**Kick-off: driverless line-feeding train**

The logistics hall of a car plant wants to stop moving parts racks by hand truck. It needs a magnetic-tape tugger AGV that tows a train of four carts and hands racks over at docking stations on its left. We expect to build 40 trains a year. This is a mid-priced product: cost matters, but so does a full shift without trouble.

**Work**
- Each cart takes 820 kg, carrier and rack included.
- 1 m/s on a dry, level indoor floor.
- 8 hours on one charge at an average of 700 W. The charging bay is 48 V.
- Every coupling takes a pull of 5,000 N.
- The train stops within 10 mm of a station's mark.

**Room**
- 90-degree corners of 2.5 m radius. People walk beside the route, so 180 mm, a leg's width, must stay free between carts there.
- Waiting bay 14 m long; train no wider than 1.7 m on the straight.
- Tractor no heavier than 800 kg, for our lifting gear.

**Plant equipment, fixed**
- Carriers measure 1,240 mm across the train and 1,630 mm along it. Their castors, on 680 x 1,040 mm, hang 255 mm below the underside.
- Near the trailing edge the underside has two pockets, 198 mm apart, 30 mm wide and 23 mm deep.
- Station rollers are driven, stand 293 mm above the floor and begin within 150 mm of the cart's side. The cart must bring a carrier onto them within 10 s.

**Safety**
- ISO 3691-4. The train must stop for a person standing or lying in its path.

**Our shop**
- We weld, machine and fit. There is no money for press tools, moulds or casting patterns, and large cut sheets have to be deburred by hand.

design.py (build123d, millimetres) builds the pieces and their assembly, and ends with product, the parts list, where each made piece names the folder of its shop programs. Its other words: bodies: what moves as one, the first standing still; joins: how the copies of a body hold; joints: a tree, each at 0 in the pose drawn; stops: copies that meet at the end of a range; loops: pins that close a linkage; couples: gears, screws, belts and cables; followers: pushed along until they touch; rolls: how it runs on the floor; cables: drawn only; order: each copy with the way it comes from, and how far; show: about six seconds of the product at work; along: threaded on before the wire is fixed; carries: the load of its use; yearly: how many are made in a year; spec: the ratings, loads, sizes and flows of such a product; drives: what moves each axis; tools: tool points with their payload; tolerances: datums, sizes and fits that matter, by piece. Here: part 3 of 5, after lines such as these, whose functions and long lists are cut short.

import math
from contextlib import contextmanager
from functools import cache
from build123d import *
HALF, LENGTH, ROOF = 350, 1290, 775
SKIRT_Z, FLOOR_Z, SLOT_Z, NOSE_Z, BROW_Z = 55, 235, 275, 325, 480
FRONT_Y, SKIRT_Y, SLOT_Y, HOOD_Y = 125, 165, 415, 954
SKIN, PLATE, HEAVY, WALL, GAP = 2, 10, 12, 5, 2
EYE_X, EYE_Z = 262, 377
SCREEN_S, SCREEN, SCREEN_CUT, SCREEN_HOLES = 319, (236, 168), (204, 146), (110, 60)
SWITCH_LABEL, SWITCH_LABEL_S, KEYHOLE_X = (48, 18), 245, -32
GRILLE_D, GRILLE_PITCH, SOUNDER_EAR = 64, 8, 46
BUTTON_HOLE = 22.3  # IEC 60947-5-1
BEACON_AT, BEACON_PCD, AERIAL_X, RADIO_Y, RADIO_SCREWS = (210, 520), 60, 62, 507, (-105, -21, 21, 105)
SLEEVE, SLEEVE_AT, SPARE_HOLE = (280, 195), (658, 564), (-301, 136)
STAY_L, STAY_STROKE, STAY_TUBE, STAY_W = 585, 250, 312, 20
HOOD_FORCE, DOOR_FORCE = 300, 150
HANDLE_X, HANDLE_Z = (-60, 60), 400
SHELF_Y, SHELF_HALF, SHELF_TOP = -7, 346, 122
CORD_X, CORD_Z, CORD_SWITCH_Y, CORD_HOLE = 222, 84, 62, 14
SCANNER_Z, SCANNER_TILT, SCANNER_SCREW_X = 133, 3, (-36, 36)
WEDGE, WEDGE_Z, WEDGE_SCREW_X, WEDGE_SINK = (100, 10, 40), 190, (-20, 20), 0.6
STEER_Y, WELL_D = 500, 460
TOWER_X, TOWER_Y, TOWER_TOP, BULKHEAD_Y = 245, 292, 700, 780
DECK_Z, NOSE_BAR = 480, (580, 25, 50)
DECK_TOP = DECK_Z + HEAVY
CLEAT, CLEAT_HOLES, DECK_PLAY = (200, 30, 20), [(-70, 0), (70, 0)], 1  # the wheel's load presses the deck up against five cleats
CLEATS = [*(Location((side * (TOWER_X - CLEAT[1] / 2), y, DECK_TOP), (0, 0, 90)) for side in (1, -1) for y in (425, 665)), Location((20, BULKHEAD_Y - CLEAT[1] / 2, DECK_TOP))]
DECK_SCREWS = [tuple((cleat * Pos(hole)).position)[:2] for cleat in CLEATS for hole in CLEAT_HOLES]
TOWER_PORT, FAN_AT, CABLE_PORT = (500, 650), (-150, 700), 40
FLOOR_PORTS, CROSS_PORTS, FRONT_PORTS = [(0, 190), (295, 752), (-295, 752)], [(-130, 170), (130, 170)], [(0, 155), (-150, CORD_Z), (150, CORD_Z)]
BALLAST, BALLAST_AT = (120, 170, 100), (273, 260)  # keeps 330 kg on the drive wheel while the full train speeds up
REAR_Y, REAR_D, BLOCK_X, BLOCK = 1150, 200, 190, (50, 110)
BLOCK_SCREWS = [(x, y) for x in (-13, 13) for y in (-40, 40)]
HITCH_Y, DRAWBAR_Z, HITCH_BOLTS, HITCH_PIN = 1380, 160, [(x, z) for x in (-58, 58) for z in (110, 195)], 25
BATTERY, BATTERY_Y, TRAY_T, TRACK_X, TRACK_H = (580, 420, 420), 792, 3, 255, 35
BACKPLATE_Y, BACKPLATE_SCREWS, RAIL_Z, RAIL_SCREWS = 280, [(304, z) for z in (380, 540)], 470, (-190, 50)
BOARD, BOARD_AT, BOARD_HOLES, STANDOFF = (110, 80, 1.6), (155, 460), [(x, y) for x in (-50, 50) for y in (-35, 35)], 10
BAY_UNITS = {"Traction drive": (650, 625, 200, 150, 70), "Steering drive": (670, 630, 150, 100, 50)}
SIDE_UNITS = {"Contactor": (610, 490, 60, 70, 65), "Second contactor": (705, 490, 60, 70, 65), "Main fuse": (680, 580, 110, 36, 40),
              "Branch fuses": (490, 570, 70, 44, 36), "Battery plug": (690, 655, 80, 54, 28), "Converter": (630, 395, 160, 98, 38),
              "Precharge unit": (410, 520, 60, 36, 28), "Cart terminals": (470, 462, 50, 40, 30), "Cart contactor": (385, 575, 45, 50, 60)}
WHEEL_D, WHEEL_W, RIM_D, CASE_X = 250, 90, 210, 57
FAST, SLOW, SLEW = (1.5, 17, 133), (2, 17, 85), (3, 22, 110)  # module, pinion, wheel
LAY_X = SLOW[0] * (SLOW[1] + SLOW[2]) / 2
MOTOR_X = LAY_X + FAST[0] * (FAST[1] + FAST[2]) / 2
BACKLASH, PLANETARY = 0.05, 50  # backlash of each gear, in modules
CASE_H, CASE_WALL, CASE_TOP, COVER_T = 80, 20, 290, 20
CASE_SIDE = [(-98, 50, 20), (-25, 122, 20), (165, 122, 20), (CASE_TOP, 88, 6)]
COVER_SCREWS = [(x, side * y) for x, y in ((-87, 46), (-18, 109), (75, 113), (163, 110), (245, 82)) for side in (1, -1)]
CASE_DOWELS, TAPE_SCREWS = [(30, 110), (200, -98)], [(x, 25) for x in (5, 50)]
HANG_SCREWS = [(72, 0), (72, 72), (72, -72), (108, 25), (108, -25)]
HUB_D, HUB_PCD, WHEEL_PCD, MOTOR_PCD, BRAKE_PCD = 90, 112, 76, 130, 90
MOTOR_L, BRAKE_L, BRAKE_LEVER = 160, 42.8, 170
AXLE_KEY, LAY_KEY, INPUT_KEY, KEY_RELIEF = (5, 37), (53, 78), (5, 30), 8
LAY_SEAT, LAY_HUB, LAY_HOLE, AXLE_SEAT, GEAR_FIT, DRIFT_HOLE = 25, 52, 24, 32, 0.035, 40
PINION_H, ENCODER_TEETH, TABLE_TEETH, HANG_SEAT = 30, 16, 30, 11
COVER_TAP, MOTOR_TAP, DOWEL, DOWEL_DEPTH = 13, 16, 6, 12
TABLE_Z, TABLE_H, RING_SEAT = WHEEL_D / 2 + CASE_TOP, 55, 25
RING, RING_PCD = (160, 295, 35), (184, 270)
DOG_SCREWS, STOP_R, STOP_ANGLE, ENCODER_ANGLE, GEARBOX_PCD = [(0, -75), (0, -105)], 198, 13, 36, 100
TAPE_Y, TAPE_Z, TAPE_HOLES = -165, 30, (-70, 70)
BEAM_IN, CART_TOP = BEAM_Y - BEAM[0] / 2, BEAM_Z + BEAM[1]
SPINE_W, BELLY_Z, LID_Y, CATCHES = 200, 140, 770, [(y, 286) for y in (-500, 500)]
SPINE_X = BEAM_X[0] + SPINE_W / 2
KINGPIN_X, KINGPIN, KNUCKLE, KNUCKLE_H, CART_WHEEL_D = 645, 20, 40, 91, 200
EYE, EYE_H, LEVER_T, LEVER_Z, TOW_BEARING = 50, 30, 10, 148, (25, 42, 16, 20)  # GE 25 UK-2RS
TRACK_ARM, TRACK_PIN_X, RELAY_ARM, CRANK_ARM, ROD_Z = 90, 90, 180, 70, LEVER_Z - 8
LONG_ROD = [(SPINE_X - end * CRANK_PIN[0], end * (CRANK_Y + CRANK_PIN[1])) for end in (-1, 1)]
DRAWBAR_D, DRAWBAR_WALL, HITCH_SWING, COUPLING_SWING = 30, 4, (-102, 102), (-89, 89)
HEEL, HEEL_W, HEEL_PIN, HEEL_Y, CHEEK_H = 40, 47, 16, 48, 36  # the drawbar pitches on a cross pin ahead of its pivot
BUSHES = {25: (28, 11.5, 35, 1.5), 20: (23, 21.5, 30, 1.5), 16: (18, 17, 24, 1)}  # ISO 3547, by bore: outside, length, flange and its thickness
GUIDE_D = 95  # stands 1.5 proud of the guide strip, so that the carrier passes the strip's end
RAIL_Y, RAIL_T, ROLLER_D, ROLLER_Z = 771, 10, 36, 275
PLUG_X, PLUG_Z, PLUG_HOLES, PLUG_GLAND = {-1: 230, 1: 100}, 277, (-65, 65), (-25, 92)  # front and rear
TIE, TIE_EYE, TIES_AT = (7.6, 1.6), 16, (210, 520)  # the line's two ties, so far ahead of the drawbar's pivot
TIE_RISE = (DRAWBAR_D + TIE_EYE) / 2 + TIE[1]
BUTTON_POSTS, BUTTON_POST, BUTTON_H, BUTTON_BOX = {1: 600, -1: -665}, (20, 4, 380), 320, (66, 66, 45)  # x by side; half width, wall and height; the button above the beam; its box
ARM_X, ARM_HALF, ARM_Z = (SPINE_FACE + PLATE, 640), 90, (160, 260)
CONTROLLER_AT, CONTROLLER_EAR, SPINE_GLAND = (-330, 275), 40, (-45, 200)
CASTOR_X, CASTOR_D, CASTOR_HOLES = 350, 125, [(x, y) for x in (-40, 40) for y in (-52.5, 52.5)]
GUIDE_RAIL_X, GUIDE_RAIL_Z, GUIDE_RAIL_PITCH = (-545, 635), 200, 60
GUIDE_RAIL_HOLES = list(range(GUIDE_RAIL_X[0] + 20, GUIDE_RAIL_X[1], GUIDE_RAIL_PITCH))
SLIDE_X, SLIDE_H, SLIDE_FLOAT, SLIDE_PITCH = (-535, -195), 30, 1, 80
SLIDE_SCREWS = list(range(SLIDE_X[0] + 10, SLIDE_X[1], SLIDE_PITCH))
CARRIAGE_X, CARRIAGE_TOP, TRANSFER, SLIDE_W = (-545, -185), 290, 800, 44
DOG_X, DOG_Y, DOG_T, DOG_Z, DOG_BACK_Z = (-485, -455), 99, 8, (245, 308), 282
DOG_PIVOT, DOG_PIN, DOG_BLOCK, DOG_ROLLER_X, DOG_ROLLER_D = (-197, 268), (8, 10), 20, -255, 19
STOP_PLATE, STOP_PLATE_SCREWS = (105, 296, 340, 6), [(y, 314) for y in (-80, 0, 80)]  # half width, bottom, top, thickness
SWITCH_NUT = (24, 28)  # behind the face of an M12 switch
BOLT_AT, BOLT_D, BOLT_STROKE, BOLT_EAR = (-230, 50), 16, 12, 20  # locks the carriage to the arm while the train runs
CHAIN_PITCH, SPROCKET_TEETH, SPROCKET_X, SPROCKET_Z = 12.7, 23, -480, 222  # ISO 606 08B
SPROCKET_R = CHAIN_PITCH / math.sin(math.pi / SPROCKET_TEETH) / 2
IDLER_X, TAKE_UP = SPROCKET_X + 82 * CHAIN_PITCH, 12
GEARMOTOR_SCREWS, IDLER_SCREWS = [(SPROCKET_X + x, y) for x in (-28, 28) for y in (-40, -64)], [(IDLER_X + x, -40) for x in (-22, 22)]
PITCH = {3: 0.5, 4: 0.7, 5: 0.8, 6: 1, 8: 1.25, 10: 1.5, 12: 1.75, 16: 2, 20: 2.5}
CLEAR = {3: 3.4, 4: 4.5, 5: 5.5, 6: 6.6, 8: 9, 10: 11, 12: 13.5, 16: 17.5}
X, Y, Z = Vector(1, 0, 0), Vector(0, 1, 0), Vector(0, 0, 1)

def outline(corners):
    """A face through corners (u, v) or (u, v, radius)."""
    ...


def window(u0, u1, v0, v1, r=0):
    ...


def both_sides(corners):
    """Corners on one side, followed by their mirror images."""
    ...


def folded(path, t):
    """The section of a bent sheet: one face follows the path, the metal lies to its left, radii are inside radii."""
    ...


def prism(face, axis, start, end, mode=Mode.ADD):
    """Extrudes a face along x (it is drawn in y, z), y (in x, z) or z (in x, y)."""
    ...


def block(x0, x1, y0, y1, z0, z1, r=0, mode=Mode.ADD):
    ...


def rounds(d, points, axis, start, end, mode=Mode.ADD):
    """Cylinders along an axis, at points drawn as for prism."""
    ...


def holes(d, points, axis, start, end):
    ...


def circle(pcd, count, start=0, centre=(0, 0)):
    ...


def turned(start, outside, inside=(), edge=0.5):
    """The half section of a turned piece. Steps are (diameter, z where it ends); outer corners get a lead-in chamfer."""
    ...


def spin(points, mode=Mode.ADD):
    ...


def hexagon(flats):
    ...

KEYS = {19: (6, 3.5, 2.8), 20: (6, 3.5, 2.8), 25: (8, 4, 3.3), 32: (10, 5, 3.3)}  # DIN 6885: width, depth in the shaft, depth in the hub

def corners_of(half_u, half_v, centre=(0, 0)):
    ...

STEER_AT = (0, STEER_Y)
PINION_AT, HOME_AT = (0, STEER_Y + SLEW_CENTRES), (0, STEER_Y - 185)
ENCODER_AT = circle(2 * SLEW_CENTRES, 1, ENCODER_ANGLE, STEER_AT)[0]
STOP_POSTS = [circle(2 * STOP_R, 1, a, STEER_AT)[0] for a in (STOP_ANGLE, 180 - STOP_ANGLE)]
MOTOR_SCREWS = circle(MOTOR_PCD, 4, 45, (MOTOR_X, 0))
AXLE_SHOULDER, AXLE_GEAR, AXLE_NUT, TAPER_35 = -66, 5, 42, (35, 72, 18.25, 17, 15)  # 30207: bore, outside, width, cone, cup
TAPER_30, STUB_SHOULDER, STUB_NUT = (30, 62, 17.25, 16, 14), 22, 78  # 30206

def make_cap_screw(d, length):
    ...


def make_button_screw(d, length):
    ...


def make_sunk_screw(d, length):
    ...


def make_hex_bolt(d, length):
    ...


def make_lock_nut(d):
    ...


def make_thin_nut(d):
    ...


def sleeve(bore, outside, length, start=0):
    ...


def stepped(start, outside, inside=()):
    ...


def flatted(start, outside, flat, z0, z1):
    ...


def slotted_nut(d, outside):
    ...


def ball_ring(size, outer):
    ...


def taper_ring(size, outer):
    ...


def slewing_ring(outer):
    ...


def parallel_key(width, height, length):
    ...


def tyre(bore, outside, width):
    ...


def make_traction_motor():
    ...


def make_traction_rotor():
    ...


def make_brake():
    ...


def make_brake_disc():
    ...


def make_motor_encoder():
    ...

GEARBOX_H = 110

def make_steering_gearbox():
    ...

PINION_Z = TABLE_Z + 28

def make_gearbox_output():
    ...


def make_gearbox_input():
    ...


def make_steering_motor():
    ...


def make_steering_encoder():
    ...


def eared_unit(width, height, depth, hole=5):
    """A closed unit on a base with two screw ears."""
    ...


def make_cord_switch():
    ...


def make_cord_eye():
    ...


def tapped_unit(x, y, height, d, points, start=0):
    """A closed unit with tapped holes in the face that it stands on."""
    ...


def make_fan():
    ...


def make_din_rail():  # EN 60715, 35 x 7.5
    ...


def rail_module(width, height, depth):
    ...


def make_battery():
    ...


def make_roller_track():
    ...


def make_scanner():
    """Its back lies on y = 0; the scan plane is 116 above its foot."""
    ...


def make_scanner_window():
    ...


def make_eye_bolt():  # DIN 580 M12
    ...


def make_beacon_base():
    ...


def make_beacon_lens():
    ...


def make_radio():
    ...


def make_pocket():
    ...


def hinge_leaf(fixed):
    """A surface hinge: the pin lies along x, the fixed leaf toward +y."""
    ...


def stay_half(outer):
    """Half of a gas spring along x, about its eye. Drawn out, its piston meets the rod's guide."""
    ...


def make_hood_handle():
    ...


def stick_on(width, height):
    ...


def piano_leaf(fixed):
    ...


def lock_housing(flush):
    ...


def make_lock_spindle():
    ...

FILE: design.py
def make_lock_tongue():
    with BuildPart() as tongue:
        prism(outline([(10, -15.1), (10, -12.1), (-17, -12.1), (-25, -4), (-39, -4), (-39, -7), (-26, -7), (-18, -15.1)]), "x", -9, 9)
        block(-4.05, 4.05, -4.05, 4.05, -16, -12, mode=Mode.SUBTRACT)
    return tongue.part


def make_touch_panel():
    with BuildPart() as panel:
        block(-SCREEN[0] / 2, SCREEN[0] / 2, -SCREEN[1] / 2, SCREEN[1] / 2, 0, 8, 5)
        block(1 - SCREEN_CUT[0] / 2, SCREEN_CUT[0] / 2 - 1, 1 - SCREEN_CUT[1] / 2, SCREEN_CUT[1] / 2 - 1, -36, 0, 3)
        block(12 - SCREEN[0] / 2, SCREEN[0] / 2 - 12, 10 - SCREEN[1] / 2, SCREEN[1] / 2 - 10, 7.5, 8, 2, Mode.SUBTRACT)  # the front foil lies within a rim
        block(-83, 83, -46, 50, 6, 8, mode=Mode.SUBTRACT)
        holes(4, corners_of(*SCREEN_HOLES), "z", 0, 7)
    return panel.part


def make_touch_screen():
    with BuildPart() as screen:
        block(-83, 83, -46, 50, 6, 7.5)
    return screen.part


def make_contact_block():
    with BuildPart() as contacts:
        block(-15, 15, -20, 20, -45, 0, 3)
        holes(22, [(0, 0)], "z", 0, -14)
    return contacts.part


def legend_plate(half, low, high):
    with BuildPart() as plate:
        block(-half, half, low, high, 0, 1, 2)
        holes(BUTTON_HOLE, [(0, 0)], "z", 0, 1)
    return plate.part


def knob(d, grip):
    """A round operator with a grip across it."""
    with BuildPart() as part:
        rounds(22, [(0, 0)], "z", 7, 11)
        rounds(d, [(0, 0)], "z", 11, 15)
        block(-4, 4, -grip / 2, grip / 2, 15, 29, 3)
    return part.part


def make_stop_head():
    with BuildPart() as head:
        spin([(0, 7), (11, 7), (11, 21), (20, 21, 1.5), (20, 40, 9), (0, 40)])
    return head.part


def make_post_plug():
    half, wall, _ = BUTTON_POST
    with BuildPart() as plug:
        block(-half, half, -half, half, 0, 3, 2 * wall)
        block(wall - half, half - wall, wall - half, half - wall, -12, 0, wall)
    return plug.part


def make_sounder():
    with BuildPart() as sounder:
        block(-SOUNDER_EAR - 7, SOUNDER_EAR + 7, -8, 8, 0, 2, 4)
        revolve(turned(0, [(74, 8), (45, 30)]), Axis.Z)
        holes(CLEAR[4], [(-SOUNDER_EAR, 0), (SOUNDER_EAR, 0)], "z", 0, 2)
    return sounder.part


def make_cable_gland():
    with BuildPart() as gland:
        revolve(turned(-6, [(20, 20)], edge=0), Axis.Z)
        for start, end in ((0, 4), (8, 18)):
            prism(hexagon(22), "z", start, end)
        holes(13, [(0, 0)], "z", -6, 20)
    return gland.part


def make_linch_pin():
    with BuildPart() as pin:
        revolve(turned(-27, [(6, 13), (8, 20)], edge=0), Axis.Z)
    return pin.part


def make_cart_wheel():
    with BuildPart() as wheel:
        spin([(10, 0), (26, 0), (28, 18), (78, 20), (80, 0), (86, 0), (86, 50), (80, 50), (78, 30), (28, 32), (26, 50), (10, 50)])
        with Locations((0, 0, 25)), PolarLocations(53, 6):
            Box(56, 6, 38)
    return wheel.part


def make_guide_roller():
    r = GUIDE_D / 2
    with BuildPart() as roller:
        spin([(0, -23), (6, -23), (6, 0), (15, 0), (15, 5), (r, 5, 2), (r, 37, 2), (r - 10, 37), (r - 12, 30), (14, 30), (14, 34), (0, 34)])
        prism(hexagon(19), "z", 34, 40)
    return roller.part


def track_rod(length):
    with BuildPart() as rod:
        rounds(32, [(0, 0), (length, 0)], "z", -6, 6)
        rounds(18, [(0, 0), (length, 0)], "z", -7.9, 7.9)
        rounds(11, [(0, 0)], "x", 12, length - 12)
        for start in (36, length - 62):
            prism(hexagon(16), "x", start, start + 26)
        rounds(15, [(0, 0)], "x", 60, length - 60)
        holes(12.1, [(0, 0), (length, 0)], "z", -8, 8)
    return rod.part


SHOULDER_SCREWS = {8: (6, 11, 13, 5.5, 4), 12: (10, 16, 18, 9, 6), 16: (12, 18, 24, 11, 8), 20: (16, 22, 30, 14, 10)}  # ISO 7379: thread, its length, head, its height, key


def shoulder_screw(d, length):
    thread_d, thread_l, head, height, flats = SHOULDER_SCREWS[d]
    with BuildPart() as screw:
        revolve(turned(-thread_l, [(thread_d, 0), (d - 0.02, length), (head, length + height)], edge=0), Axis.Z)
        prism(hexagon(flats), "z", length + 0.45 * height, length + height, Mode.SUBTRACT)
    return screw.part


CASTOR_H = ARM_Z[0] - LEVER_T

def make_castor_fork():
    with BuildPart() as fork:
        block(-52, 52, -68, 68, CASTOR_H - 4, CASTOR_H, 6)
        for x in (-28, 24):
            prism(outline(both_sides([(42, CASTOR_H - 4), (14, CASTOR_D / 2 - 16, 10)])), "x", x, x + 4)
        rounds(15, [(0, CASTOR_D / 2)], "x", -32, 32)
        holes(CLEAR[8], CASTOR_HOLES, "z", CASTOR_H - 4, CASTOR_H)
    return fork.part


def make_cart_plug():
    with BuildPart() as plug:
        block(-73, 73, -22, 22, 0, 5, 4)
        block(-55, 55, -24, 24, 0, 70, 5)
        for side in (1, -1):  # the locking lever and its two pivots
            block(-35, 35, side * 24, side * 29, 15, 55, 2)
            rounds(9, [(-22, 35), (22, 35)], "y", side * 29, side * 32)
        x, reach = PLUG_GLAND
        rounds(24, [(x, 0)], "z", 70, reach)
        prism(Pos(x, 0) * hexagon(27), "z", 76, reach - 5)
        holes(CLEAR[5], [(x, 0) for x in PLUG_HOLES], "z", 0, 5)
    return plug.part


def make_line_tie():
    width, t = TIE
    with BuildPart() as tie:
        for d, z in ((DRAWBAR_D, 0), (TIE_EYE, TIE_RISE)):
            rounds(d + 2 * t, [(0, z)], "y", -width / 2, width / 2)
        block(-6, 6, -6, 6, -DRAWBAR_D / 2 - 8, -DRAWBAR_D / 2 - 0.5, 2)
        for d, z in ((DRAWBAR_D, 0), (TIE_EYE, TIE_RISE)):
            holes(d, [(0, z)], "y", -width / 2, width / 2)
    return tie.part


def make_lid_catch():
    top = CART_TOP - CATCHES[0][1]
    with BuildPart() as catch:
        prism(outline([(-9, 0), (16, 0), (16, 2.5), (top, 2.5), (top, -8), (top + 2, -8), (top + 2, 6), (top - 12, 13), (10, 13), (10, 2), (-9, 2)]), "x", -16, 16)
        holes(CLEAR[5], [(0, 0)], "z", 0, 2)
    return catch.part


def rail_section(play=0):
    return outline(both_sides([(10 + play, 0), (10 + play, 7), (7.5 + play, 10), (10 + play, 13), (10 + play, 17.5 + play)]))


def make_guide_rail():
    with BuildPart() as rail:
        prism(rail_section(), "x", *GUIDE_RAIL_X)
        spots = [(x, 0) for x in GUIDE_RAIL_HOLES]
        holes(6, spots, "z", 0, 17.5)
        holes(9.5, spots, "z", 9, 17.5)
    return rail.part


def guide_block(play):
    with BuildPart() as slide:
        block(*SLIDE_X, -SLIDE_W / 2, SLIDE_W / 2, 4.6, SLIDE_H)
        prism(rail_section(play), "x", *SLIDE_X, Mode.SUBTRACT)
        holes(5, [(x, 0) for x in SLIDE_SCREWS], "z", SLIDE_H, SLIDE_H - 7)
    return slide.part


BOLT_COLLAR = (-48, -10)


def make_carriage_lock():
    with BuildPart() as lock:
        block(-28, 28, -20, 20, -75, 0, 3)
        holes(BOLT_D + 0.1, [(0, 0)], "z", BOLT_COLLAR[1], 0)
        holes(24.1, [(0, 0)], "z", BOLT_COLLAR[0] - BOLT_STROKE, BOLT_COLLAR[1])
        holes(5, [(-BOLT_EAR, 0), (BOLT_EAR, 0)], "z", 0, -10)
    return lock.part


def make_lock_bolt():
    (low, high), top, r = BOLT_COLLAR, CARRIAGE_TOP + 2 - ARM_Z[1] + WALL, BOLT_D / 2
    with BuildPart() as bolt:
        spin([(0, low), (12, low), (12, high), (r, high), (r, top - 2), (r - 2, top), (0, top)])
    return bolt.part


ARM_ROOM = ARM_Z[1] - WALL - SPROCKET_Z


def make_gearmotor():
    with BuildPart() as motor:
        block(-40, 40, -75, -20, -32, ARM_ROOM, 4)
        rounds(58, [(-48, 0)], "x", 40, 170)
        holes(15.1, [(0, 0)], "y", -20, -35)
        holes(44.1, [(0, 0)], "y", -35, -60)
        holes(6, [(x - SPROCKET_X, y) for x, y in GEARMOTOR_SCREWS], "z", ARM_ROOM, ARM_ROOM - 10)
    return motor.part


def make_idler_bracket():
    with BuildPart() as bracket:
        block(-32, 32, -50, -20, -14, ARM_ROOM, 3)
        rounds(24, [(0, 0)], "y", -20, -15.1)
        rounds(14.9, [(0, 0)], "y", -20, 4)
        rounds(24, [(0, 0)], "y", 3.7, 8)
        holes(6, [(x - IDLER_X, y) for x, y in IDLER_SCREWS], "z", ARM_ROOM, ARM_ROOM - 10)
    return bracket.part


def make_sprocket(flat=False):
    with BuildPart() as sprocket:
        revolve(turned(-15, [(50, -3.6), (2 * SPROCKET_R + 8, 3.6)], [(15, 3.6)], 0), Axis.Z)
        holes(8.6, circle(2 * SPROCKET_R + 1, SPROCKET_TEETH), "z", -3.6, 3.6)
        if flat:
            block(6, 9, -5, 5, -15, 3.6)
            holes(5, [(0, -9)], "x", 0, 25)
    return sprocket.part


def make_chain():
    loop = lambda r: window(-r, IDLER_X - SPROCKET_X + r, -r, r, r)
    with BuildPart() as chain:
        prism(loop(SPROCKET_R + 5.9), "y", -5.7, 5.7)
        prism(loop(SPROCKET_R + 4.03), "y", -4.04, 4.04, Mode.SUBTRACT)
        block(50, IDLER_X - SPROCKET_X - 50, -4.04, 4.04, 0, 2 * SPROCKET_R, mode=Mode.SUBTRACT)
        prism(loop(SPROCKET_R - 5.9), "y", -5.7, 5.7, Mode.SUBTRACT)
    return chain.part


# The load: carriers and racks belong to the plant
CARRIER_Z, RACK = (ROLLER_Z + ROLLER_D / 2, 368), ((-235, 470), (-715, 285), (500, 1350))


def make_carrier():
    (low, high), front, half = CARRIER_Z, -790, BEAM_IN - 10
    with BuildPart() as carrier:
        block(-540, 700, -half, half, low, high, 10)
        for side in (1, -1):  # at home the dogs hold its noses to the stop plate; the pockets' spare length lets them rise and sink
            block(ARM_X[0] + STOP_PLATE[3] + 2, -540, side * 15, side * 65, low, STOP_PLATE[2])
            block(DOG_X[0] - 0.5, DOG_X[1] + 40, side * (DOG_Y - 15), side * (DOG_Y + 15), low, DOG_Z[1] + 8, mode=Mode.SUBTRACT)
        for y0, y1 in ((-430, -60), (60, 430)):
            block(480, 700, y0, y1, low, high, mode=Mode.SUBTRACT)
        prism(folded([(490, high), (490, 1030, 85), (-240, 1030, 85), (-240, high)], 28), "y", front - 14, front + 14)
        rounds(22, [(front, z) for z in (395, 530, 720)], "x", -226, 476)
    return carrier.part


def make_carrier_castor():
    with BuildPart() as castor:
        rounds(50, [(0, 0)], "z", 150, CARRIER_Z[0])
        rounds(125, [(0, 100)], "y", -20, 20)
    return castor.part


def make_rack():
    (x0, x1), (y0, y1), (z0, z1) = RACK
    with BuildPart() as rack:
        block(x0, x1, y0, y1, z0, z1)
        block(x0, x1, y0 + 35, y1 - 35, z0 + 35, z1 - 50, mode=Mode.SUBTRACT)
        block(x0 + 35, x1 - 35, y0, y1, z0 + 35, z1 - 270, mode=Mode.SUBTRACT)
        for x, y in corners_of((x1 - x0 - 40) / 2, (y1 - y0 - 40) / 2, ((x0 + x1) / 2, (y0 + y1) / 2)):
            block(x - 20, x + 20, y - 20, y + 20, CARRIER_Z[1], z1 + 25)
        for y in (y0, y1 - 8):  # a sloping bar across each end
            prism(folded([(x0 + 20, 875), (x1 - 20, 940)], 25), "y", y, y + 8)
        block(205, 350, y0 - 4, y0, 1130, 1240)  # card holder
    return rack.part


def make_rack_curtain():
    (x0, x1), (y0, y1), (z0, z1) = RACK
    with BuildPart() as curtain:
        for cloth, mode in ((0, Mode.ADD), (1, Mode.SUBTRACT)):
            block(x0 + 5 + cloth, x1 - 5 - cloth, y0 + 41 + cloth, y1 - 41 - cloth, z0 + 35, z1 - 50, mode=mode)
            block(x0 + 41 + cloth, x1 - 41 - cloth, y0 + 10 + cloth, y1 - 10 - cloth, z0 + 35, z1 - 270 - cloth, mode=mode)
    return curtain.part


def thread(d, start, end, male=False, pitch=None):
    return {"male": male, "d": d, "pitch": pitch or PITCH[d], "from": list(start), "to": list(end)}


def tapped(d, points, z0, z1):
    return [thread(d, (x, y, z0), (x, y, z1)) for x, y in points]


def axial(d, z0, z1, male=False, pitch=None):
    return [thread(d, (0, 0, z0), (0, 0, z1), male, pitch)]


SHAPES, PIECES = {}, {}


def buy(name, shape, sold_as, finish, grams=None, material="steel", threads=None, **more):
    SHAPES[name] = shape
    PIECES[name] = {"bought": sold_as, "finish": finish, "material": material, **({"grams": grams} if grams else {}), **({"threads": threads} if threads else {}), **more}


def standard(name, shape, finish="blackened steel", sold_as=None):
    SHAPES[name] = shape
    PIECES[name] = {"bought": sold_as, "finish": finish}


def cap(d, length, locked=True):
    """Screws are set with medium thread lock, but for those on plastic housings and the board."""
    name = f"Cap screw M{d}x{length}" + ", thread lock" * locked
    standard(name, make_cap_screw(d, length), sold_as=f"ISO4762 M{d}x{length}")
    return name


def button(d, length, locked=True):
    name = f"Button screw M{d}x{length}" + ", thread lock" * locked
    standard(name, make_button_screw(d, length), sold_as=f"ISO7380 M{d}x{length}")
    return name


def buy_everything():
    standard("Hitch bolt", make_hex_bolt(16, 45), "zinc steel", "ISO4017 M16x45")
    for name, d, length in (("Kingpin", KINGPIN, 120), ("Drawbar pin", HEEL_PIN, EYE + 2 * PLATE), ("Rod screw, thread lock", 12, 16), ("Stay screw, thread lock", 8, STAY_W),
                            ("Dog screw, thread lock", *DOG_PIN)):
        thread_d, thread_l = SHOULDER_SCREWS[d][:2]
        buy(name, shoulder_screw(d, length), f"shoulder screw {d} x {length}, M{thread_d}, ISO 7379, 12.9", "blackened steel", threads=axial(thread_d, 0, -thread_l, True))
    for d, length in ((CABLE_PORT, HEAVY), (20, WALL), (CORD_HOLE, WALL)):
        buy(f"Grommet {d}", stepped(-length, [(d, 0), (d + 6, 2)], [(d - 6, 2)]), f"push-in cable grommet for a hole of {d}", "black rubber", material="rubber")
    buy("Blind grommet", stepped(-4, [(20, 0), (24, 1.5)], [(16, 0), (0, 1.5)]), "push-in blind grommet for a hole of 20", "#f1eee6 rubber", material="rubber")
    for d in (4, 10, 12, 16, 20):
        standard(f"Lock nut M{d}", make_lock_nut(d), "zinc steel" if d < 10 else "blackened steel", f"ISO10511 M{d}")
    for d, shank, body, height in ((4, 5.4, 7.9, 2), (5, 6.4, 8.7, 2), (6, 8.7, 11, 4)):
        standard(f"Clinch nut M{d}", stepped(-0.9, [(shank, 0), (body, height)], [(d, height)]), "zinc steel", f"CLINCH M{d}")
    buy("Cable gland", make_cable_gland(), "nickel-plated cord grip M20x1.5, cable 7 to 13", "nickel", material="brass", threads=axial(20, 0, -6, True, 1.5))
    standard("Strip screw, thread lock", make_sunk_screw(5, 12), sold_as="ISO10642 M5x12")
    standard("Scanner screw, thread lock", make_sunk_screw(5, 16), sold_as="ISO10642 M5x16")
    standard("Thrust washer", sleeve(21, 37, 3), "zinc steel", "ISO7089 M20")
    for name, bore in (("Pivot bush", HITCH_PIN), ("Kingpin bush", KINGPIN), ("Heel bush", HEEL_PIN)):
        outside, length, flange, t = BUSHES[bore]
        buy(name, stepped(t - length, [(outside + 0.045, 0), (flange, t)], [(bore + 0.04, t)]), f"flanged composite bush {bore} x {outside} x {length:g}, flange {flange}, PTFE on bronze, runs dry", "bronze")
    standard("Dowel", stepped(0, [(6, 24)]), "ground steel", "ISO2338 6x24")
    standard("Set screw, thread lock", stepped(-10, [(5, 0)]), sold_as="ISO4026 M5x10")
    for number, size in (("6007", (35, 62, 14)), ("6203", (17, 40, 12)), ("6204", (20, 47, 14))):  # C3 clearance, as both rings sit tight
        for ring in ("outer", "inner"):
            buy(f"Bearing {number} {ring} ring", ball_ring(size, ring == "outer"), "ball bearing {}-2RS C3, {} x {} x {}".format(number, *size), "ground steel", material="bearing steel 100Cr6")
    for number, size in (("30207", TAPER_35), ("30206", TAPER_30)):
        for ring in ("outer", "inner"):
            buy(f"Bearing {number} {ring} ring", taper_ring(size, ring == "outer"), "tapered roller bearing {}J, {} x {} x {}".format(number, *size), "ground steel", material="bearing steel 100Cr6")
    slewing = "bolted crossed roller bearing 160 x 295 x 35, static 173 kN"
    buy("Slewing bearing outer ring", slewing_ring(True), slewing, "ground steel", 6546, "bearing steel")
    buy("Slewing bearing inner ring", slewing_ring(False), slewing, "ground steel", 4854, "bearing steel", tapped(10, circle(RING_PCD[0], 12, 15), RING[2], 0))
    buy("Axle seal", sleeve(45, 72, 8), "rotary shaft seal 45 x 72 x 8, NBR", "black rubber", 35, "rubber NBR")
    buy("Hub seal", sleeve(40, 62, 7), "rotary shaft seal 40 x 62 x 7, NBR", "black rubber", 25, "rubber NBR")
    buy("Hub cap", stepped(0, [(62, 8)], [(56, 6), (0, 8)]), "end cap 62 x 8, NBR on steel", "black rubber", 20, "rubber NBR")
    buy("Case cap", stepped(0, [(DRIFT_HOLE, 7)], [(0, 2), (DRIFT_HOLE - 6, 7)]), f"end cap {DRIFT_HOLE} x 7, NBR on steel", "black rubber", 10, "rubber NBR")
    buy("Axle nut", slotted_nut(30, 45), "self-locking slotted round nut KM6 M30x1.5", "blackened steel", threads=axial(30, 0, 7, pitch=1.5))
    buy("Hub nut", slotted_nut(25, 38), "self-locking slotted round nut KM5 M25x1.5", "blackened steel", threads=axial(25, 0, 7, pitch=1.5))
    buy("Pinion washer", sleeve(6.6, 28, 3), "shaft end washer 6.6 x 28 x 3", "blackened steel")
    for width, height, length in ((10, 8, 32), (8, 7, 25), (6, 6, 20)):
        buy(f"Key {width}x{length}", parallel_key(width + 0.015, height, length), f"parallel key DIN 6885 A {width} x {height} x {length}", "steel", material="steel C45")
    buy("Drive tyre", tyre(RIM_D + 0.1, WHEEL_D, WHEEL_W), "bonded polyurethane tyre 250 x 90 x 210, 1500 kg", "#6b4a36 rubber", 2600, "TPU")
    buy("Rear tyre", tyre(170.1, REAR_D, 80), "bonded polyurethane tyre 200 x 80 x 170, 1000 kg", "#3a2e28 rubber", 1600, "TPU")
    motor = "brushless servo motor 110 flange, 48 V 1500 W, 4.8 N m, 3000 rpm, with temperature switch"
    buy("Traction motor", make_traction_motor(), motor, "black paint", 5400, "aluminium", tapped(5, circle(BRAKE_PCD, 3), -MOTOR_L, 14 - MOTOR_L))
    buy("Traction motor rotor", make_traction_rotor(), motor, "steel", 2400)
    brake = "spring-applied brake 8 N m, 24 V, with a spring-return hand release and a release monitoring switch, for a 14 shaft with a flat"
    buy("Brake", make_brake(), brake, "zinc steel", 1700, threads=tapped(4, circle(66, 2, 90), BRAKE_L, BRAKE_L - 10))
    buy("Brake disc", make_brake_disc(), brake, "dark grey plastic", 150)
    buy("Motor encoder", make_motor_encoder(), "hollow-shaft incremental encoder 2500 lines, 5 V, bore 14", "black plastic", 150, "aluminium")
    gearbox = "planetary gearbox 90 flange, 50:1, 110 N m, with a clamp collar for the motor"
    buy("Steering gearbox", make_steering_gearbox(), gearbox, "aluminium", 2300, threads=tapped(5, circle(70, 4), GEARBOX_H, GEARBOX_H - 12))
    buy("Steering gearbox output", make_gearbox_output(), gearbox, "steel", 800, threads=axial(6, PINION_Z - DECK_TOP + 2, PINION_Z - DECK_TOP + 18))
    buy("Steering gearbox input", make_gearbox_input(), gearbox, "steel", 250)
    motor = "brushless servo motor 60 flange, 48 V 400 W, 1.27 N m, 3000 rpm, with encoder"
    buy("Steering motor", make_steering_motor(), motor, "black paint", 1000, "aluminium")
    buy("Steering motor rotor", flatted(-30, [(14, 12.05), (36, 89.95)], 5.5, -30, -4), motor, "steel", 400)
    encoder = "absolute multiturn encoder 58, CANopen, 24 V"
    buy("Steering encoder", make_steering_encoder(), encoder, "aluminium", 280, "aluminium")
    buy("Steering encoder shaft", stepped(-42, [(10, 5.05), (20, 24.95)]), encoder, "steel", 50)
    buy("Home switch", stepped(-74, [(12, 0), (17, 4), (11, 12)]), "inductive proximity switch M12x1, range 4, 24 V, with lock nut", "nickel", 45, "brass", axial(12, -60, 0, True, 1))
    stem = stepped(-50, [(12, -SWITCH_NUT[1]), (17, -SWITCH_NUT[0]), (12, 0)])
    fine = axial(12, -50, 0, True, 1)
    buy("Cart switch", stem, "inductive proximity switch M12x1, flush, range 4, 24 V, with lock nut", "nickel", 35, "brass", fine)
    buy("Carrier sensor", stem, "diffuse optical sensor M12x1, range 150, 24 V, with lock nut", "black paint", 35, "brass", fine)
    names = {"Traction drive": ("servo drive 48 V, 50 A, peak 100 A, CANopen, with quick stop and safe torque off", "black paint", 1900), "Steering drive": ("servo drive 48 V, 15 A, peak 30 A, CANopen, with safe torque off", "black paint", 600),
             "Contactor": ("DC contactor 48 V 125 A, coil 24 V", "black plastic", 450), "Second contactor": ("DC contactor 48 V 125 A, coil 24 V", "black plastic", 450),
             "Main fuse": ("ANL fuse 100 A 80 V in its holder", "black plastic", 150), "Battery plug": ("two-pole battery connector 175 A, 48 V key", "blue plastic", 250),
             "Branch fuses": ("fuse block 58 V, three separate ways 10 A, 15 A and 20 A, with a negative bar", "black plastic", 130),
             "Precharge unit": ("precharge unit 48 V: resistor 10 ohm 50 W and its relay, coil 24 V", "aluminium", 180),
             "Cart terminals": ("terminal box, 12 ways, 20 A", "grey plastic", 90),
             "Cart contactor": ("DC contactor 48 V 25 A, two poles in series, coil 24 V, with a mirror contact", "black plastic", 250),
             "Converter": ("isolated DC-DC converter 48 V to 24 V, 200 W", "aluminium", 600)}
    for name, (sold_as, finish, grams) in names.items():
        buy(name, eared_unit(*{**BAY_UNITS, **SIDE_UNITS}[name][2:]), sold_as, finish, grams, "PA6")
    buy("Cord switch", make_cord_switch(), "cord safety switch 2 NC with sprung plunger and adjuster, set at 15 N, opens on slack and on pull", "grey plastic", 140, "PA6")
    buy("Cord eye", make_cord_eye(), "eye nut M4, stainless A2", "stainless steel", material="stainless steel 304", threads=axial(4, 0, 8.5))
    buy("Fan", make_fan(), "fan 120 x 25, 24 V 4 W", "black plastic", 160, "PBT-GF30")
    buy("DIN rail", make_din_rail(), "DIN rail 35 x 7.5, 310 long", "zinc steel")
    buy("PLC", rail_module(125, 100, 80), "PLC 24 V with CAN, RS485 and Ethernet, with its DIN rail clip", "dark grey plastic", 450, "PC-ABS")
    buy("Safety relay", rail_module(45, 100, 90), "programmable safety relay 24 V, four two-channel inputs, instant and delayed outputs, with its DIN rail clip", "yellow plastic", 300, "PC-ABS")
    buy("Terminal row", rail_module(100, 52, 48), "fused terminal blocks 24 V, clip on DIN rail", "grey plastic", 220, "PA6")
    standard("Standoff", sleeve(3, 4.2, STANDOFF + SKIN), "zinc steel", "STANDOFF M3x12")
    buy("Battery", make_battery(), "valve-regulated lead-acid traction battery 48 V 160 Ah in its steel crate", "dark grey paint", 230000, "lead")
    buy("Roller track", make_roller_track(), "steel roller track 40 x 35, 405 long", "zinc steel", 1500)
    pair = lambda d: [(-d, 0), (d, 0)]
    buy("Tape sensor", tapped_unit((-85, 85), (-18, 18), 18, 4, pair(TAPE_HOLES[1])), "magnetic guide sensor, 16 points, 24 V", "black paint", 250, "aluminium", tapped(4, pair(TAPE_HOLES[1]), 0, 12))
    for name, sold_as, half in (("RFID reader", "RFID floor tag reader 24 V", 45), ("Marker sensor", "magnetic stop marker sensor 24 V", 35)):
        buy(name, tapped_unit((-half, half), (-35, 35), 25, 5, pair(25)), sold_as, "black plastic", 200, "ABS", tapped(5, pair(25), 0, 12))
    buy("Docking sensor", tapped_unit((-20, 20), (-30, 32), 20, 4, pair(14)), "optical docking sensor 24 V", "#d02030 plastic", 60, "ABS", tapped(4, pair(14), 0, 12))
    scanner = "safety laser scanner 270 degrees, 3 m, protective and warning fields, 24 V"
    buy("Scanner", make_scanner(), scanner, "#e6d018 paint", 1000, "aluminium", [thread(5, (x, 0, WEDGE_Z - SCANNER_Z), (x, -10, WEDGE_Z - SCANNER_Z)) for x in SCANNER_SCREW_X])
    buy("Scanner window", make_scanner_window(), scanner, "black plastic", 200, "PC")
    buy("Eye bolt", make_eye_bolt(), "lifting eye M12, stainless A2", "stainless steel", material="stainless steel 304", threads=axial(12, 0, -20.5, True))
    beacon = "three-colour LED signal tower 24 V 3 W"
    buy("Signal tower", make_beacon_base(), beacon, "#a9adb0 plastic", 220, "ABS")
    buy("Signal tower lens", make_beacon_lens(), beacon, "#5cf0b0 plastic", 130, "PC")
    buy("Radio", make_radio(), "industrial Wi-Fi client 24 V", "dark grey paint", 500, "aluminium",
        tapped(4, [(x, 0) for x in RADIO_SCREWS], 0, -8) + [thread(6.35, (x, 0, 2), (x, 0, 9), True, 0.706) for x in (-AERIAL_X, AERIAL_X)])
    buy("Aerial", stepped(0, [(11, 50), (13, 58), (9, 135)], [(6.35, 8), (0, 135)]), "Wi-Fi rod aerial, SMA", "black plastic", 20, "ABS", axial(6.35, 0, 8, pitch=0.706))
    buy("Document pocket", make_pocket(), "self-adhesive document frame A4", "#20289a plastic", 30, "PVC")
    buy("Document sleeve", stick_on(*SLEEVE), "self-adhesive document sleeve 280 x 195", "#b9b7c0 plastic", 30, "PVC")
    for part in ("fixed", "moving"):
        buy(f"Hinge {part} leaf", hinge_leaf(part == "fixed"), "die-cast surface hinge 48 x 48", "black paint", material="zinc")
        buy(f"Piano hinge {part} leaf", piano_leaf(part == "fixed"), "weld-on piano hinge 260 long", "#f1eee6 paint")
    for part in ("tube", "rod"):
        for name, force in (("Stay", HOOD_FORCE), ("Door stay", DOOR_FORCE)):
            buy(f"{name} {part}", stay_half(part == "tube"), f"gas spring with wide eyes 8/18, stroke {STAY_STROKE}, length {STAY_L}, {force} N",
                *(("black paint", 190) if part == "tube" else ("chrome", 135)))
    buy("Hood handle", make_hood_handle(), "bow handle, holes 120 apart, M6, 45 high", "black paint", material="aluminium", threads=tapped(6, [(x, 0) for x in HANDLE_X], 0, 14))
    for name, sold_as, finish in (("Panel latch", "flush quarter-turn cabinet latch", "black paint"), ("Side lock", "quarter-turn cabinet lock", "chrome")):
        buy(name, lock_housing(name == "Panel latch"), sold_as, finish, material="zinc", threads=axial(22, -12, -1, True, 1.5))
        buy(name + " spindle", make_lock_spindle(), sold_as, finish, material="zinc", threads=axial(5, -15, -5))
    buy("Lock ring nut", sleeve(22, 29, 6), "panel nut M22x1.5", "zinc steel", threads=axial(22, 0, 6, pitch=1.5))
    buy("Lock tongue", make_lock_tongue(), "cranked tongue for quarter-turn lock", "zinc steel")
    buy("Touch panel", make_touch_panel(), "HMI touch display 7 inch, 24 V", "#34383c plastic", 750, "PC-ABS", tapped(4, corners_of(*SCREEN_HOLES), 0, 7))
    buy("Touch panel screen", make_touch_screen(), "HMI touch display 7 inch, 24 V", "#dcebfa plastic", 100, "glass")
    collar, neck = stepped(-14, [(22, 1), (29, 11)], [(0, 7), (22, 11)]), axial(22, -14, -1, True, 1.5)
    for name, sold_as, shape, finish in (("Mode selector", "two-position selector switch 22 mm", knob(24, 28), "black plastic"),
                                         ("Reset button", "industrial push button 22 mm, yellow", stepped(7, [(22, 13)]), "#e6d878 plastic"),
                                         ("Start button", "industrial push button 22 mm, green", stepped(7, [(22, 13)]), "#2f8f68 plastic"),
                                         ("Halt button", "industrial push button 22 mm, red", stepped(7, [(22, 13)]), "#b04440 plastic"),
                                         ("Emergency stop", "emergency stop mushroom 40, twist release, two channels", make_stop_head(), "#cc3a32 plastic"),
                                         ("Control switch", "rotary control switch 22 mm, 0-1, 48 V 10 A", knob(32, 40), "#a8382a plastic")):
        buy(name, shape, sold_as, finish, 12, "PA6")
        buy(name + " collar", collar, sold_as, "chrome", 18, "PA6", neck)
    buy("Contact block", make_contact_block(), "contact block with ring nut for 22 mm operators", "grey plastic", 30, "PA6", axial(22, 0, -14, pitch=1.5))
    buy("Legend plate", legend_plate(15, -16, 34), "legend plate 30 x 50", "black plastic", 2, "ABS")
    buy("Switch plate", legend_plate(24, -24, 24), "switch front plate 48 x 48", "#e6d018 plastic", 3, "ABS")
    buy("Switch label", stick_on(*SWITCH_LABEL), "self-adhesive legend plate 48 x 18", "black plastic", 1, "ABS")
    buy("Stop disc", sleeve(BUTTON_HOLE, 60, 1), "emergency stop disc 60", "#e6d018 plastic", 3, "ABS")
    buy("Sounder", make_sounder(), "melody sounder 24 V 2 W", "black plastic", 120, "ABS")
    station = "emergency stop station: yellow box with mushroom 40, twist release, two channels"
    buy("Stop station", eared_unit(*BUTTON_BOX, 4), station, "#e6d018 plastic", 180, "PC")
    buy("Stop station head", make_stop_head(), station, "#cc3a32 plastic", 20, "PA6")
    buy("Post plug", make_post_plug(), "push-in plug for a square tube 40 x 40 x 4", "black plastic", 10, "PA6")
    standard("Press stud", stepped(0, [(4, 12)]), "#f1eee6 paint", "STUD M4x12")
    buy("Linch pin", make_linch_pin(), "linch pin 6 with spring clip", "zinc steel")
    bore, outside, ring, ball = TOW_BEARING
    buy("Tow bearing", stepped(-ball / 2, [(29.3, -ring / 2), (outside, ring / 2), (29.3, ball / 2)], [(bore, ball / 2)]), "spherical plain bearing GE 25 UK-2RS, 25 x 42 x 20, PTFE-lined and sealed, runs dry", "blackened steel")
    wheel = "polyurethane wheel 200 x 50, bore 20, ball-bearing, aluminium centre, 800 kg"
    buy("Cart wheel", make_cart_wheel(), wheel, "aluminium", 1700, "aluminium")
    buy("Cart wheel tyre", tyre(172, CART_WHEEL_D, 50), wheel, "#5e4a40 rubber", 500, "TPU")
    buy("Kingpin washer", sleeve(KINGPIN + 0.1, 35, KINGPIN_WASHER), "hardened and polished thrust washer AS 2035, 20 x 35 x 1", "ground steel")
    for name, length in (("Track rod", KINGPIN_X - TRACK_PIN_X), ("Relay rod", -SPINE_X), ("Long rod", math.dist(*LONG_ROD))):
        buy(name, track_rod(length), f"adjustable tie rod with two rod ends M12, set to {length:.0f}", "#55504a steel")
    buy("Roller", stepped(-17, [(10, 0), (20, 1), (ROLLER_D, 35)]), "stud track roller 36 x 34, M10", "zinc steel", threads=axial(10, 0, -17, True))
    standard("Roller nut", make_thin_nut(10), sold_as="ISO4035 M10")
    buy("Dog roller", stepped(-DOG_T, [(8, 0), (12, 13), (DOG_ROLLER_D, 24)]), "stud track roller KR 19 PP, 19 x 11, M8, with a spacer sleeve 12 long", "ground steel", threads=axial(8, 0, -DOG_T, True))
    buy("Guide roller", make_guide_roller(), f"polyurethane guide roller {GUIDE_D} x 32 on an M12 stud", "#7a4028 rubber", 520, threads=axial(12, 0, -23, True))
    castor = "fixed castor, polyurethane 125 x 45, plate holes 105 x 80"
    buy("Castor fork", make_castor_fork(), castor, "black paint")
    buy("Castor wheel", tyre(15.1, CASTOR_D, 47.6), castor, "black rubber", 900, "TPU")
    buy("Cart plug", make_cart_plug(), "heavy-duty rectangular connector, 16 poles, with hood", "#8d8f86 paint", 420, "aluminium")
    buy("End plug", make_cart_plug(), "heavy-duty rectangular connector, 16 poles, with terminating hood: gland blanked, three jumpers, 120 ohm CAN resistor", "#8d8f86 paint", 420, "aluminium")
    buy("Line tie", make_line_tie(), "double-loop cable tie 7.6 x 300, nylon, 540 N", "white plastic", 4, "PA6")
    buy("Cart controller", tapped_unit((-55, 55), (-30, 30), 40, 5, pair(CONTROLLER_EAR)), "DC motor controller 48 V 10 A, 24 V logic supply, CANopen, eight inputs, a solenoid output and loop-through terminals", "black paint", 350, "aluminium",
        tapped(5, pair(CONTROLLER_EAR), 0, 12))
    buy("Lid catch", make_lid_catch(), "toggle catch 32 wide, spring clip", "zinc steel", 45)
    rail = "profile rail set 20 for unmachined faces: two rails 1180 long, one guiding slider and one that floats 1 each way, 340 long, 7 kN"
    buy("Guide rail", make_guide_rail(), rail, "ground steel")
    for name, play in (("Guide block", 0.03), ("Floating block", SLIDE_FLOAT)):
        buy(name, guide_block(play), rail, "ground steel", threads=tapped(5, [(x, 0) for x in SLIDE_SCREWS], SLIDE_H, SLIDE_H - 7))
    lock = f"solenoid locking bolt {BOLT_D}, stroke {BOLT_STROKE}, 24 V 20 W, 30 N, sprung out, 5 kN sideways, with a position switch"
    buy("Carriage lock", make_carriage_lock(), lock, "zinc steel", 750, threads=tapped(5, [(-BOLT_EAR, 0), (BOLT_EAR, 0)], 0, -10))
    buy("Carriage lock bolt", make_lock_bolt(), lock, "ground steel", 200)
    motor = "self-locking worm gear motor 48 V 120 W, 20 N m, 31 rpm, with encoder and a slip clutch in its worm wheel, set to 40 N m"
    buy("Transfer gearmotor", make_gearmotor(), motor, "black paint", 2200, "aluminium", tapped(6, [(x - SPROCKET_X, y) for x, y in GEARMOTOR_SCREWS], ARM_ROOM, ARM_ROOM - 10))
    buy("Transfer gearmotor output", flatted(-59.95, [(44, -35.05), (14.98, 6)], 5.98, -15, 6), motor, "steel", 300)
    buy("Drive sprocket", make_sprocket(True), "sprocket 08B-1, 23 teeth, D-bore 15", "blackened steel", threads=[thread(5, (25, 0, -9), (6, 0, -9))])
    idler = "chain idler 08B-1, 23 teeth, on its bracket"
    buy("Idler bracket", make_idler_bracket(), idler, "zinc steel", threads=tapped(6, [(x - IDLER_X, y) for x, y in IDLER_SCREWS], ARM_ROOM, ARM_ROOM - 10))
    buy("Idler sprocket", make_sprocket(), idler, "blackened steel")
    buy("Chain", make_chain(), "roller chain 08B-1, cut to length, with two connecting links", "blackened steel")
    buy("Carrier", make_carrier(), "the plant's wheeled carrier", "#bdbab0 paint", 64000, prop=True)
    buy("Carrier castor", make_carrier_castor(), "the plant's wheeled carrier", "#55504a paint", 1500, prop=True)
    buy("Rack", make_rack(), "the plant's parts rack", "#b4b4a6 paint", 45000, prop=True)
    buy("Rack curtain", make_rack_curtain(), "the plant's parts rack", "#1f2654 plastic", 5000, "PVC", prop=True)


# Where each copy goes, on which body, and in what order
PLACES, BODIES, JOINS, JOINTS, LOOPS, COUPLES, DRIVES, WHEELS, CABLES, STOPS, FOLLOWERS = {}, {"chassis": []}, [], [], [], [], [], [], [], [], []
STEPS = [[]]
HOME = Location()
HEADING = [HOME]  # ways and axes are given as the vehicle in hand stands


def at(x=0, y=0, z=0, up=Z, across=None):
    """A place whose own z points along up."""
    return Plane((x, y, z), across or (Y if abs(up.X) > 0.9 else X), up).location


def listed(vector):
    return [round(v, 6) + 0.0 for v in vector]


def way_of(place, way=Z):
    return (place * Pos(way)).position - place.position


def aimed(way):
    return way and way_of(HEADING[0], way)


def copy_of(piece, place, body):
    PLACES.setdefault(piece, []).append(place)
    name = f"{piece}-{len(PLACES[piece])}"
    BODIES.setdefault(body, []).append(name)
    return name


def step(names, way=None, travel=60, **more):
    STEPS[-1].append({"put": names, **({"from": listed(way), "travel": travel} if way else {}), **more})


def put(piece, places, body, way=None, travel=60, join=None, to=(), **more):
    """Adds copies, which come from the way given or else along their own z, and joins each to the copies named."""
    places, ways = places if isinstance(places, list) else [places], {}
    names = [copy_of(piece, place, body) for place in places]
    for name, place in zip(names, places):
        ways.setdefault(tuple(listed(aimed(way) or way_of(place))), []).append(name)
    for direction, group in ways.items():
        step(group, direction if STEPS[-1] and not more else None, travel, **more)
    JOINS.extend([name, other, join] for name in names for other in to)
    return names if len(names) > 1 else names[0]


def weld(piece, places, body, to, way=None, travel=60):
    """MIG fillet welds; TIG on the 2 mm shell."""
    return put(piece, places, body, way, travel, "weld", to)


def unit(parts, way=None, travel=60):
    """The parts of one bought unit, each (piece, place, body), go in together."""
    names = [copy_of(*part) for part in parts]
    step(names, aimed(way) if STEPS[-1] else None, travel)
    return names


@contextmanager
def bench(name, way, travel):
    """Builds a group aside, then brings it in."""
    STEPS.append([])
    yield
    steps = STEPS.pop()
    STEPS[-1].append({"group": name, "steps": steps})
    step(["@" + name], aimed(way) if any("put" in s for s in STEPS[-1]) else None, travel)


def on(frame, points, z, flip=False):
    return [frame * at(x, y, z, -Z if flip else Z) for x, y in points]


def hinge(name, parent, place, axis, span=None, **more):
    JOINTS.append({"name": name, "type": "hinge", "on": parent, "moves": name, "at": listed(place.position), "axis": listed(aimed(axis)), **({"range": span} if span else {}), **more})


def slide(name, parent, place, axis, span=None, **more):
    hinge(name, parent, place, axis, span, type="slide", **more)


def couple(follows, drive, between, **more):
    COUPLES.append({"follows": follows, "drive": drive, "between": between, **more})

def bearing(number, place, housing, shaft, way, travel=40):
    return unit([(f"Bearing {number} outer ring", place, housing), (f"Bearing {number} inner ring", place, shaft)], way, travel)


def press(*pairs):
    JOINS.extend([a, b, "press"] for a, b in pairs)


def clinch(places, body, sheet, d=5):
    """Clinch nuts on the far side of the sheet, under the screws at these places."""
    put(f"Clinch nut M{d}", [place * at(z=-SKIN, up=-Z) for place in places], body, travel=10, join="press", to=[sheet])


def lay_chassis():
    c = "chassis"
    floor = put("Floor plate", HOME, c)
    cross = weld("Cross member", HOME, c, [floor], -Z)
    front, rear = weld("Front wall", HOME, c, [floor], -Z), weld("Rear wall", HOME, c, [floor], Y)
    skirts = [weld("Skirt", at(side * (HALF - PLATE / 2)), c, [floor, cross, front, rear], X * side) for side in (1, -1)]
    bulkhead = weld("Bulkhead", HOME, c, [floor], Z)
    towers = [weld(name, at(side * (TOWER_X + PLATE / 2)), c, [floor, bulkhead], X * side) for name, side in (("Left tower", 1), ("Right tower", -1))]
    for cleats, wall in ((CLEATS[:2], towers[0]), (CLEATS[2:4], towers[1]), (CLEATS[4:], bulkhead)):
        weld("Deck cleat", cleats, c, [wall], Z, 260)
    weld("Nose bar", at(0, SKIN + NOSE_BAR[1] / 2, EYE_Z), c, towers, -Y)
    shelf = weld("Shelf frame", HOME, c, skirts, -Y, 200)
    weld("Shelf floor", HOME, c, [shelf, front], -Z)
    weld("Ballast block", [at(side * BALLAST_AT[0], BALLAST_AT[1], FLOOR_Z - HEAVY - BALLAST[2]) for side in (1, -1)], c, [floor], -Z, 180)
    put("Deck", HOME, c, -Y, 800)
    put(cap(10, 30), on(HOME, DECK_SCREWS, DECK_TOP + CLEAT[2]), c)
    put(f"Grommet {CABLE_PORT}", on(HOME, FLOOR_PORTS, FLOOR_Z - HEAVY, True), c, travel=20, join="press", to=[floor])
    put(f"Grommet {CABLE_PORT}", [at(x, BULKHEAD_Y + PLATE, z, Y) for x, z in CROSS_PORTS], c, travel=20, join="press", to=[cross])
    put(f"Grommet {CABLE_PORT}", at(-TOWER_X - PLATE, *TOWER_PORT, -X), c, travel=20, join="press", to=towers[1:])
    put("Grommet 20", [at(x, FRONT_Y + WALL, z, Y) for x, z in FRONT_PORTS], c, travel=20, join="press", to=[front])
    put(f"Grommet {CORD_HOLE}", [at(x, SHELF_Y, CORD_Z, -Y) for x in (-CORD_X, 0, CORD_X)], c, travel=20, join="press", to=[shelf])


def lay_rear_wheel(side, name):
    c, base = "chassis", at(side * BLOCK_X, REAR_Y, REAR_D / 2)
    axle = at(side * (BLOCK_X + BLOCK[0] / 2), REAR_Y, REAR_D / 2, X * side)
    out = X * side
    with bench(name + " on its block", -Z, 260):
        bar = put("Axle block", base, c)
        put("Stub axle", axle, c, travel=90, join="press", to=[bar])
        put("Lock nut M20", axle * at(z=-BLOCK[0], up=-Z), c)
        with bench(name + " hub", out, 100):
            hub = put("Rear hub", axle, name)
            tread = put("Rear tyre", axle * at(z=12), name, travel=90, join="glue", to=[hub])
            press((bearing("30206", axle * at(z=STUB_SHOULDER + TAPER_30[2], up=-Z), name, c, -out)[0], hub))
            put("Hub seal", axle * at(z=13), name, -out, 20, "press", [hub])
        press((bearing("30206", axle * at(z=STUB_NUT - TAPER_30[2]), name, c, out)[0], hub))
        put("Hub nut", axle * at(z=STUB_NUT), c)
        put("Hub cap", axle * at(z=STUB_NUT + 7), name, join="press", to=[hub])
    put(cap(12, 30), on(at(side * BLOCK_X, REAR_Y), BLOCK_SCREWS, FLOOR_Z), c)
    hinge(name, c, axle, X)
    WHEELS.append([name, tread])


def lay_steering():
    c, pinion_body, rotor_body = "chassis", "steering pinion", "steering rotor"
    gearbox = at(*PINION_AT, DECK_TOP, Z, -Y)
    foot = PINION_Z - DECK_TOP
    with bench("steering gearmotor", Z, 260):
        _, output, sun = unit([("Steering gearbox", gearbox, c), ("Steering gearbox output", gearbox, pinion_body), ("Steering gearbox input", gearbox * Rot(0, 0, 45), rotor_body)])
        put("Key 6x20", gearbox * at(10 - KEYS[20][1], 0, foot + 6), pinion_body, -Y, 20, "press", [output])
        pinion = put("Steering pinion", gearbox * at(z=foot), pinion_body, -Z)
        put("Pinion washer", gearbox * at(z=foot, up=-Z), pinion_body)
        put(cap(6, 20), gearbox * at(z=foot - 3, up=-Z), pinion_body)
        flange = gearbox * Location((0, 0, GEARBOX_H), (0, 0, 45))
        motor, rotor = unit([("Steering motor", flange, c), ("Steering motor rotor", flange, rotor_body)], Z)
        JOINS.append([rotor, sun, "clamp"])
        put(cap(5, 16), on(flange, circle(70, 4, 45), 8), c, travel=140)
    put(cap(6, 20), on(gearbox, circle(GEARBOX_PCD, 4, 45), 10), c, travel=260)
    encoder = at(*ENCODER_AT, DECK_TOP)
    hub = Location((*ENCODER_AT, PINION_Z + 5), (0, 0, ENCODER_ANGLE + 180 / SLEW[1]))
    with bench("steering encoder with pinion", Z, 260):
        unit([("Steering encoder", encoder, c), ("Steering encoder shaft", encoder, "encoder pinion")])
        reader = put("Encoder pinion", hub, "encoder pinion", -Z)
        put("Set screw, thread lock", hub * at(15, 0, 24, X), "encoder pinion")
    put(cap(4, 10), on(encoder, corners_of(36, 36), 5), c, travel=230)
    posts = put("Stop post", on(HOME, STOP_POSTS, DECK_Z), c, -Z)
    put(cap(10, 30), on(HOME, STOP_POSTS, DECK_TOP), c)
    put("Home switch", at(*HOME_AT, DECK_TOP), c, travel=90)
    hinge(pinion_body, c, gearbox, Z)
    hinge(rotor_body, c, gearbox, Z)
    hinge("encoder pinion", c, encoder, Z)
    for body, gear in ((pinion_body, pinion), ("encoder pinion", reader)):
        couple(body, "steering", [gear, "Turntable-1"], ratio=-SLEW[2] / SLEW[1])
    couple(rotor_body, pinion_body, [sun, output], ratio=PLANETARY, unit=True)
    DRIVES.append({"joint": "steering", "by": [motor, rotor], "rated": 150, "peak": 300, "speed": 45})


def lay_drive_unit():
    s, w, lay, fast = "steering", "drive wheel", "layshaft", "traction rotor"
    case_at = at(CASE_X, STEER_Y, WHEEL_D / 2, X, Z)
    axle = lambda z, up=Z: case_at * at(0, 0, z, up)
    middle = lambda z, up=Z: case_at * at(LAY_X, 0, z, up)
    top = lambda z, up=Z: case_at * at(MOTOR_X, 0, z, up)
    table = at(0, STEER_Y, TABLE_Z)
    hinge(s, "chassis", table, Z, [-90, 90])
    with bench("drive unit", -Z, 520):
        case = put("Gear case", case_at, s)
        put("Dowel", on(case_at, CASE_DOWELS, CASE_H - DOWEL_DEPTH), s, join="press", to=[case])
        hub = put("Bearing hub", case_at, s, -X)
        put(cap(10, 30), on(case_at, circle(HUB_PCD, 6, 30), -12, True), s)
        cup, cone = bearing("30207", axle(AXLE_SHOULDER + TAPER_35[2], -Z), s, w, -X)
        put("Axle seal", axle(-75), s, -X, 20, "press", [hub])
        shaft = put("Drive axle", case_at, w, -X, 170)
        put("Bearing spacer", case_at, w, X, 150)
        inner_cup, inner_cone = bearing("30207", axle(AXLE_GEAR - TAPER_35[2]), s, w, X, 110)
        press((cup, hub), (inner_cup, hub), (cone, shaft), (inner_cone, shaft))
        lay_rings = bearing("6204", middle(6), s, lay, X, 90)
        for side in (1, -1):
            put("Key 10x32", case_at * at(side * (AXLE_SEAT / 2 - KEYS[AXLE_SEAT][1]), 0, AXLE_KEY[0], Z, X * side), w, Z * side, 15, "press", [shaft])
        wheel_gear = put("Axle gear", case_at, w, X, 90, "press", [shaft])  # the axle stands on its flange for it
        put("Axle nut", axle(AXLE_NUT), w)
        # No pressing force crosses a ball. Gear and bearings go onto their shafts on the bench; case and cover are warmed to 80 C, and so slip over the outer rings;
        # drifts through the case back the inner ring that takes the layshaft, and the input shaft while its 6203 goes on.
        with bench("input shaft with bearings", X, 100):
            input_shaft = put("Input shaft", top(0), fast)
            input_rings = bearing("6007", top(6), s, fast, -X)
        with bench("layshaft with gear", X, 100):
            layshaft = put("Layshaft", middle(0), lay)
            put("Key 8x25", middle(LAY_KEY[0]) * at(LAY_SEAT / 2 - KEYS[LAY_SEAT][1]), lay, Z, 12, "press", [layshaft])
            lay_gear = put("Lay gear", middle(0), lay, X, join="press", to=[layshaft])
            far_lay = bearing("6204", middle(CASE_H), s, lay, X)
        far_input = bearing("6203", top(CASE_H), s, fast, X)
        put("Case cap", middle(-2), s, -X, 20, "press", [case])
        cover = put("Gear cover", axle(CASE_H), s)
        for (outer, inner), seat, journal in ((lay_rings, case, layshaft), (far_lay, cover, layshaft), (input_rings, case, input_shaft), (far_input, cover, input_shaft)):
            press((outer, seat), (inner, journal))
        put(cap(6, 30), on(case_at, COVER_SCREWS, CASE_H + COVER_T), s)
        with bench("traction motor", -X, 60):
            motor, rotor = unit([("Traction motor", top(0), s), ("Traction motor rotor", top(0), fast)])
            put("Key 6x20", top(8) * at(9.5 - KEYS[19][1]), fast, Z, 20, "press", [rotor])
        JOINS.append([rotor, input_shaft, "glue"])  # the key drives; a retaining compound that can be pulled apart stops fretting
        put(cap(8, 25), on(case_at, MOTOR_SCREWS, -12, True), s)
        with bench("drive wheel with tyre", -X, 100):
            rim = put("Drive wheel", axle(-CASE_X - WHEEL_W / 2), w)
            tread = put("Drive tyre", axle(-CASE_X - WHEEL_W / 2), w, travel=100, join="glue", to=[rim])
        put(cap(10, 25), on(case_at, circle(WHEEL_PCD, 6, 30), -CASE_X - WHEEL_W / 2, True), w)
        tail = top(-MOTOR_L, -Z)
        unit([("Brake", tail, s), ("Brake disc", tail, fast)], -X, 70)
        put(cap(5, 55), on(tail, circle(BRAKE_PCD, 3), BRAKE_L), s)
        put("Motor encoder", tail * at(z=BRAKE_L), s)
        put(cap(4, 10), on(tail, circle(66, 2, 90), BRAKE_L + 3), s)
        with bench("turntable with dog", Z, 60):
            put("Turntable", table, s)
            put("Steering dog", table, s, -Z)
            put(cap(10, 30), on(table, DOG_SCREWS, -HEAVY, True), s)
        put(cap(10, 30), on(table, HANG_SCREWS, HANG_SEAT), s)
        ring = table * at(z=RING_SEAT)
        unit([("Slewing bearing outer ring", ring, s), ("Slewing bearing inner ring", ring, "chassis")], Z)
        put(cap(10, 45), on(ring, circle(RING_PCD[1], 12, 15), RING[2] - 10.8), s)
        put("Seat ring", ring * at(z=RING[2]), "chassis")
        floor = at(0, STEER_Y)
        with bench("tape sensor on its bracket", -Y, 60):
            put("Tape bracket", floor, s)
            put("Tape sensor", floor * at(0, TAPE_Y, TAPE_Z + 18, -Z), s)
            put(cap(4, 10), on(floor, [(x, TAPE_Y) for x in TAPE_HOLES], TAPE_Z + 18 + TRAY_T), s)
        put(cap(6, 12), [case_at * at(x, CASE_SIDE[1][1] + TRAY_T, z, Y) for x, z in TAPE_SCREWS], s)
    put(cap(10, 45), on(HOME, circle(RING_PCD[0], 12, 15, STEER_AT), DECK_TOP), "chassis")
    for body, place in ((w, axle(0)), (lay, middle(0)), (fast, top(0))):
        hinge(body, s, place, X)
    couple(lay, w, [layshaft, wheel_gear], ratio=-SLOW[2] / SLOW[1])
    couple(fast, lay, [input_shaft, lay_gear], ratio=-FAST[2] / FAST[1])
    DRIVES.append({"joint": w, "by": [motor, rotor], "rated": 175, "peak": 350, "speed": 460, "brake": True})
    WHEELS.append([w, tread])


BACKPLATE = at(0, BACKPLATE_Y, 0, -Y)
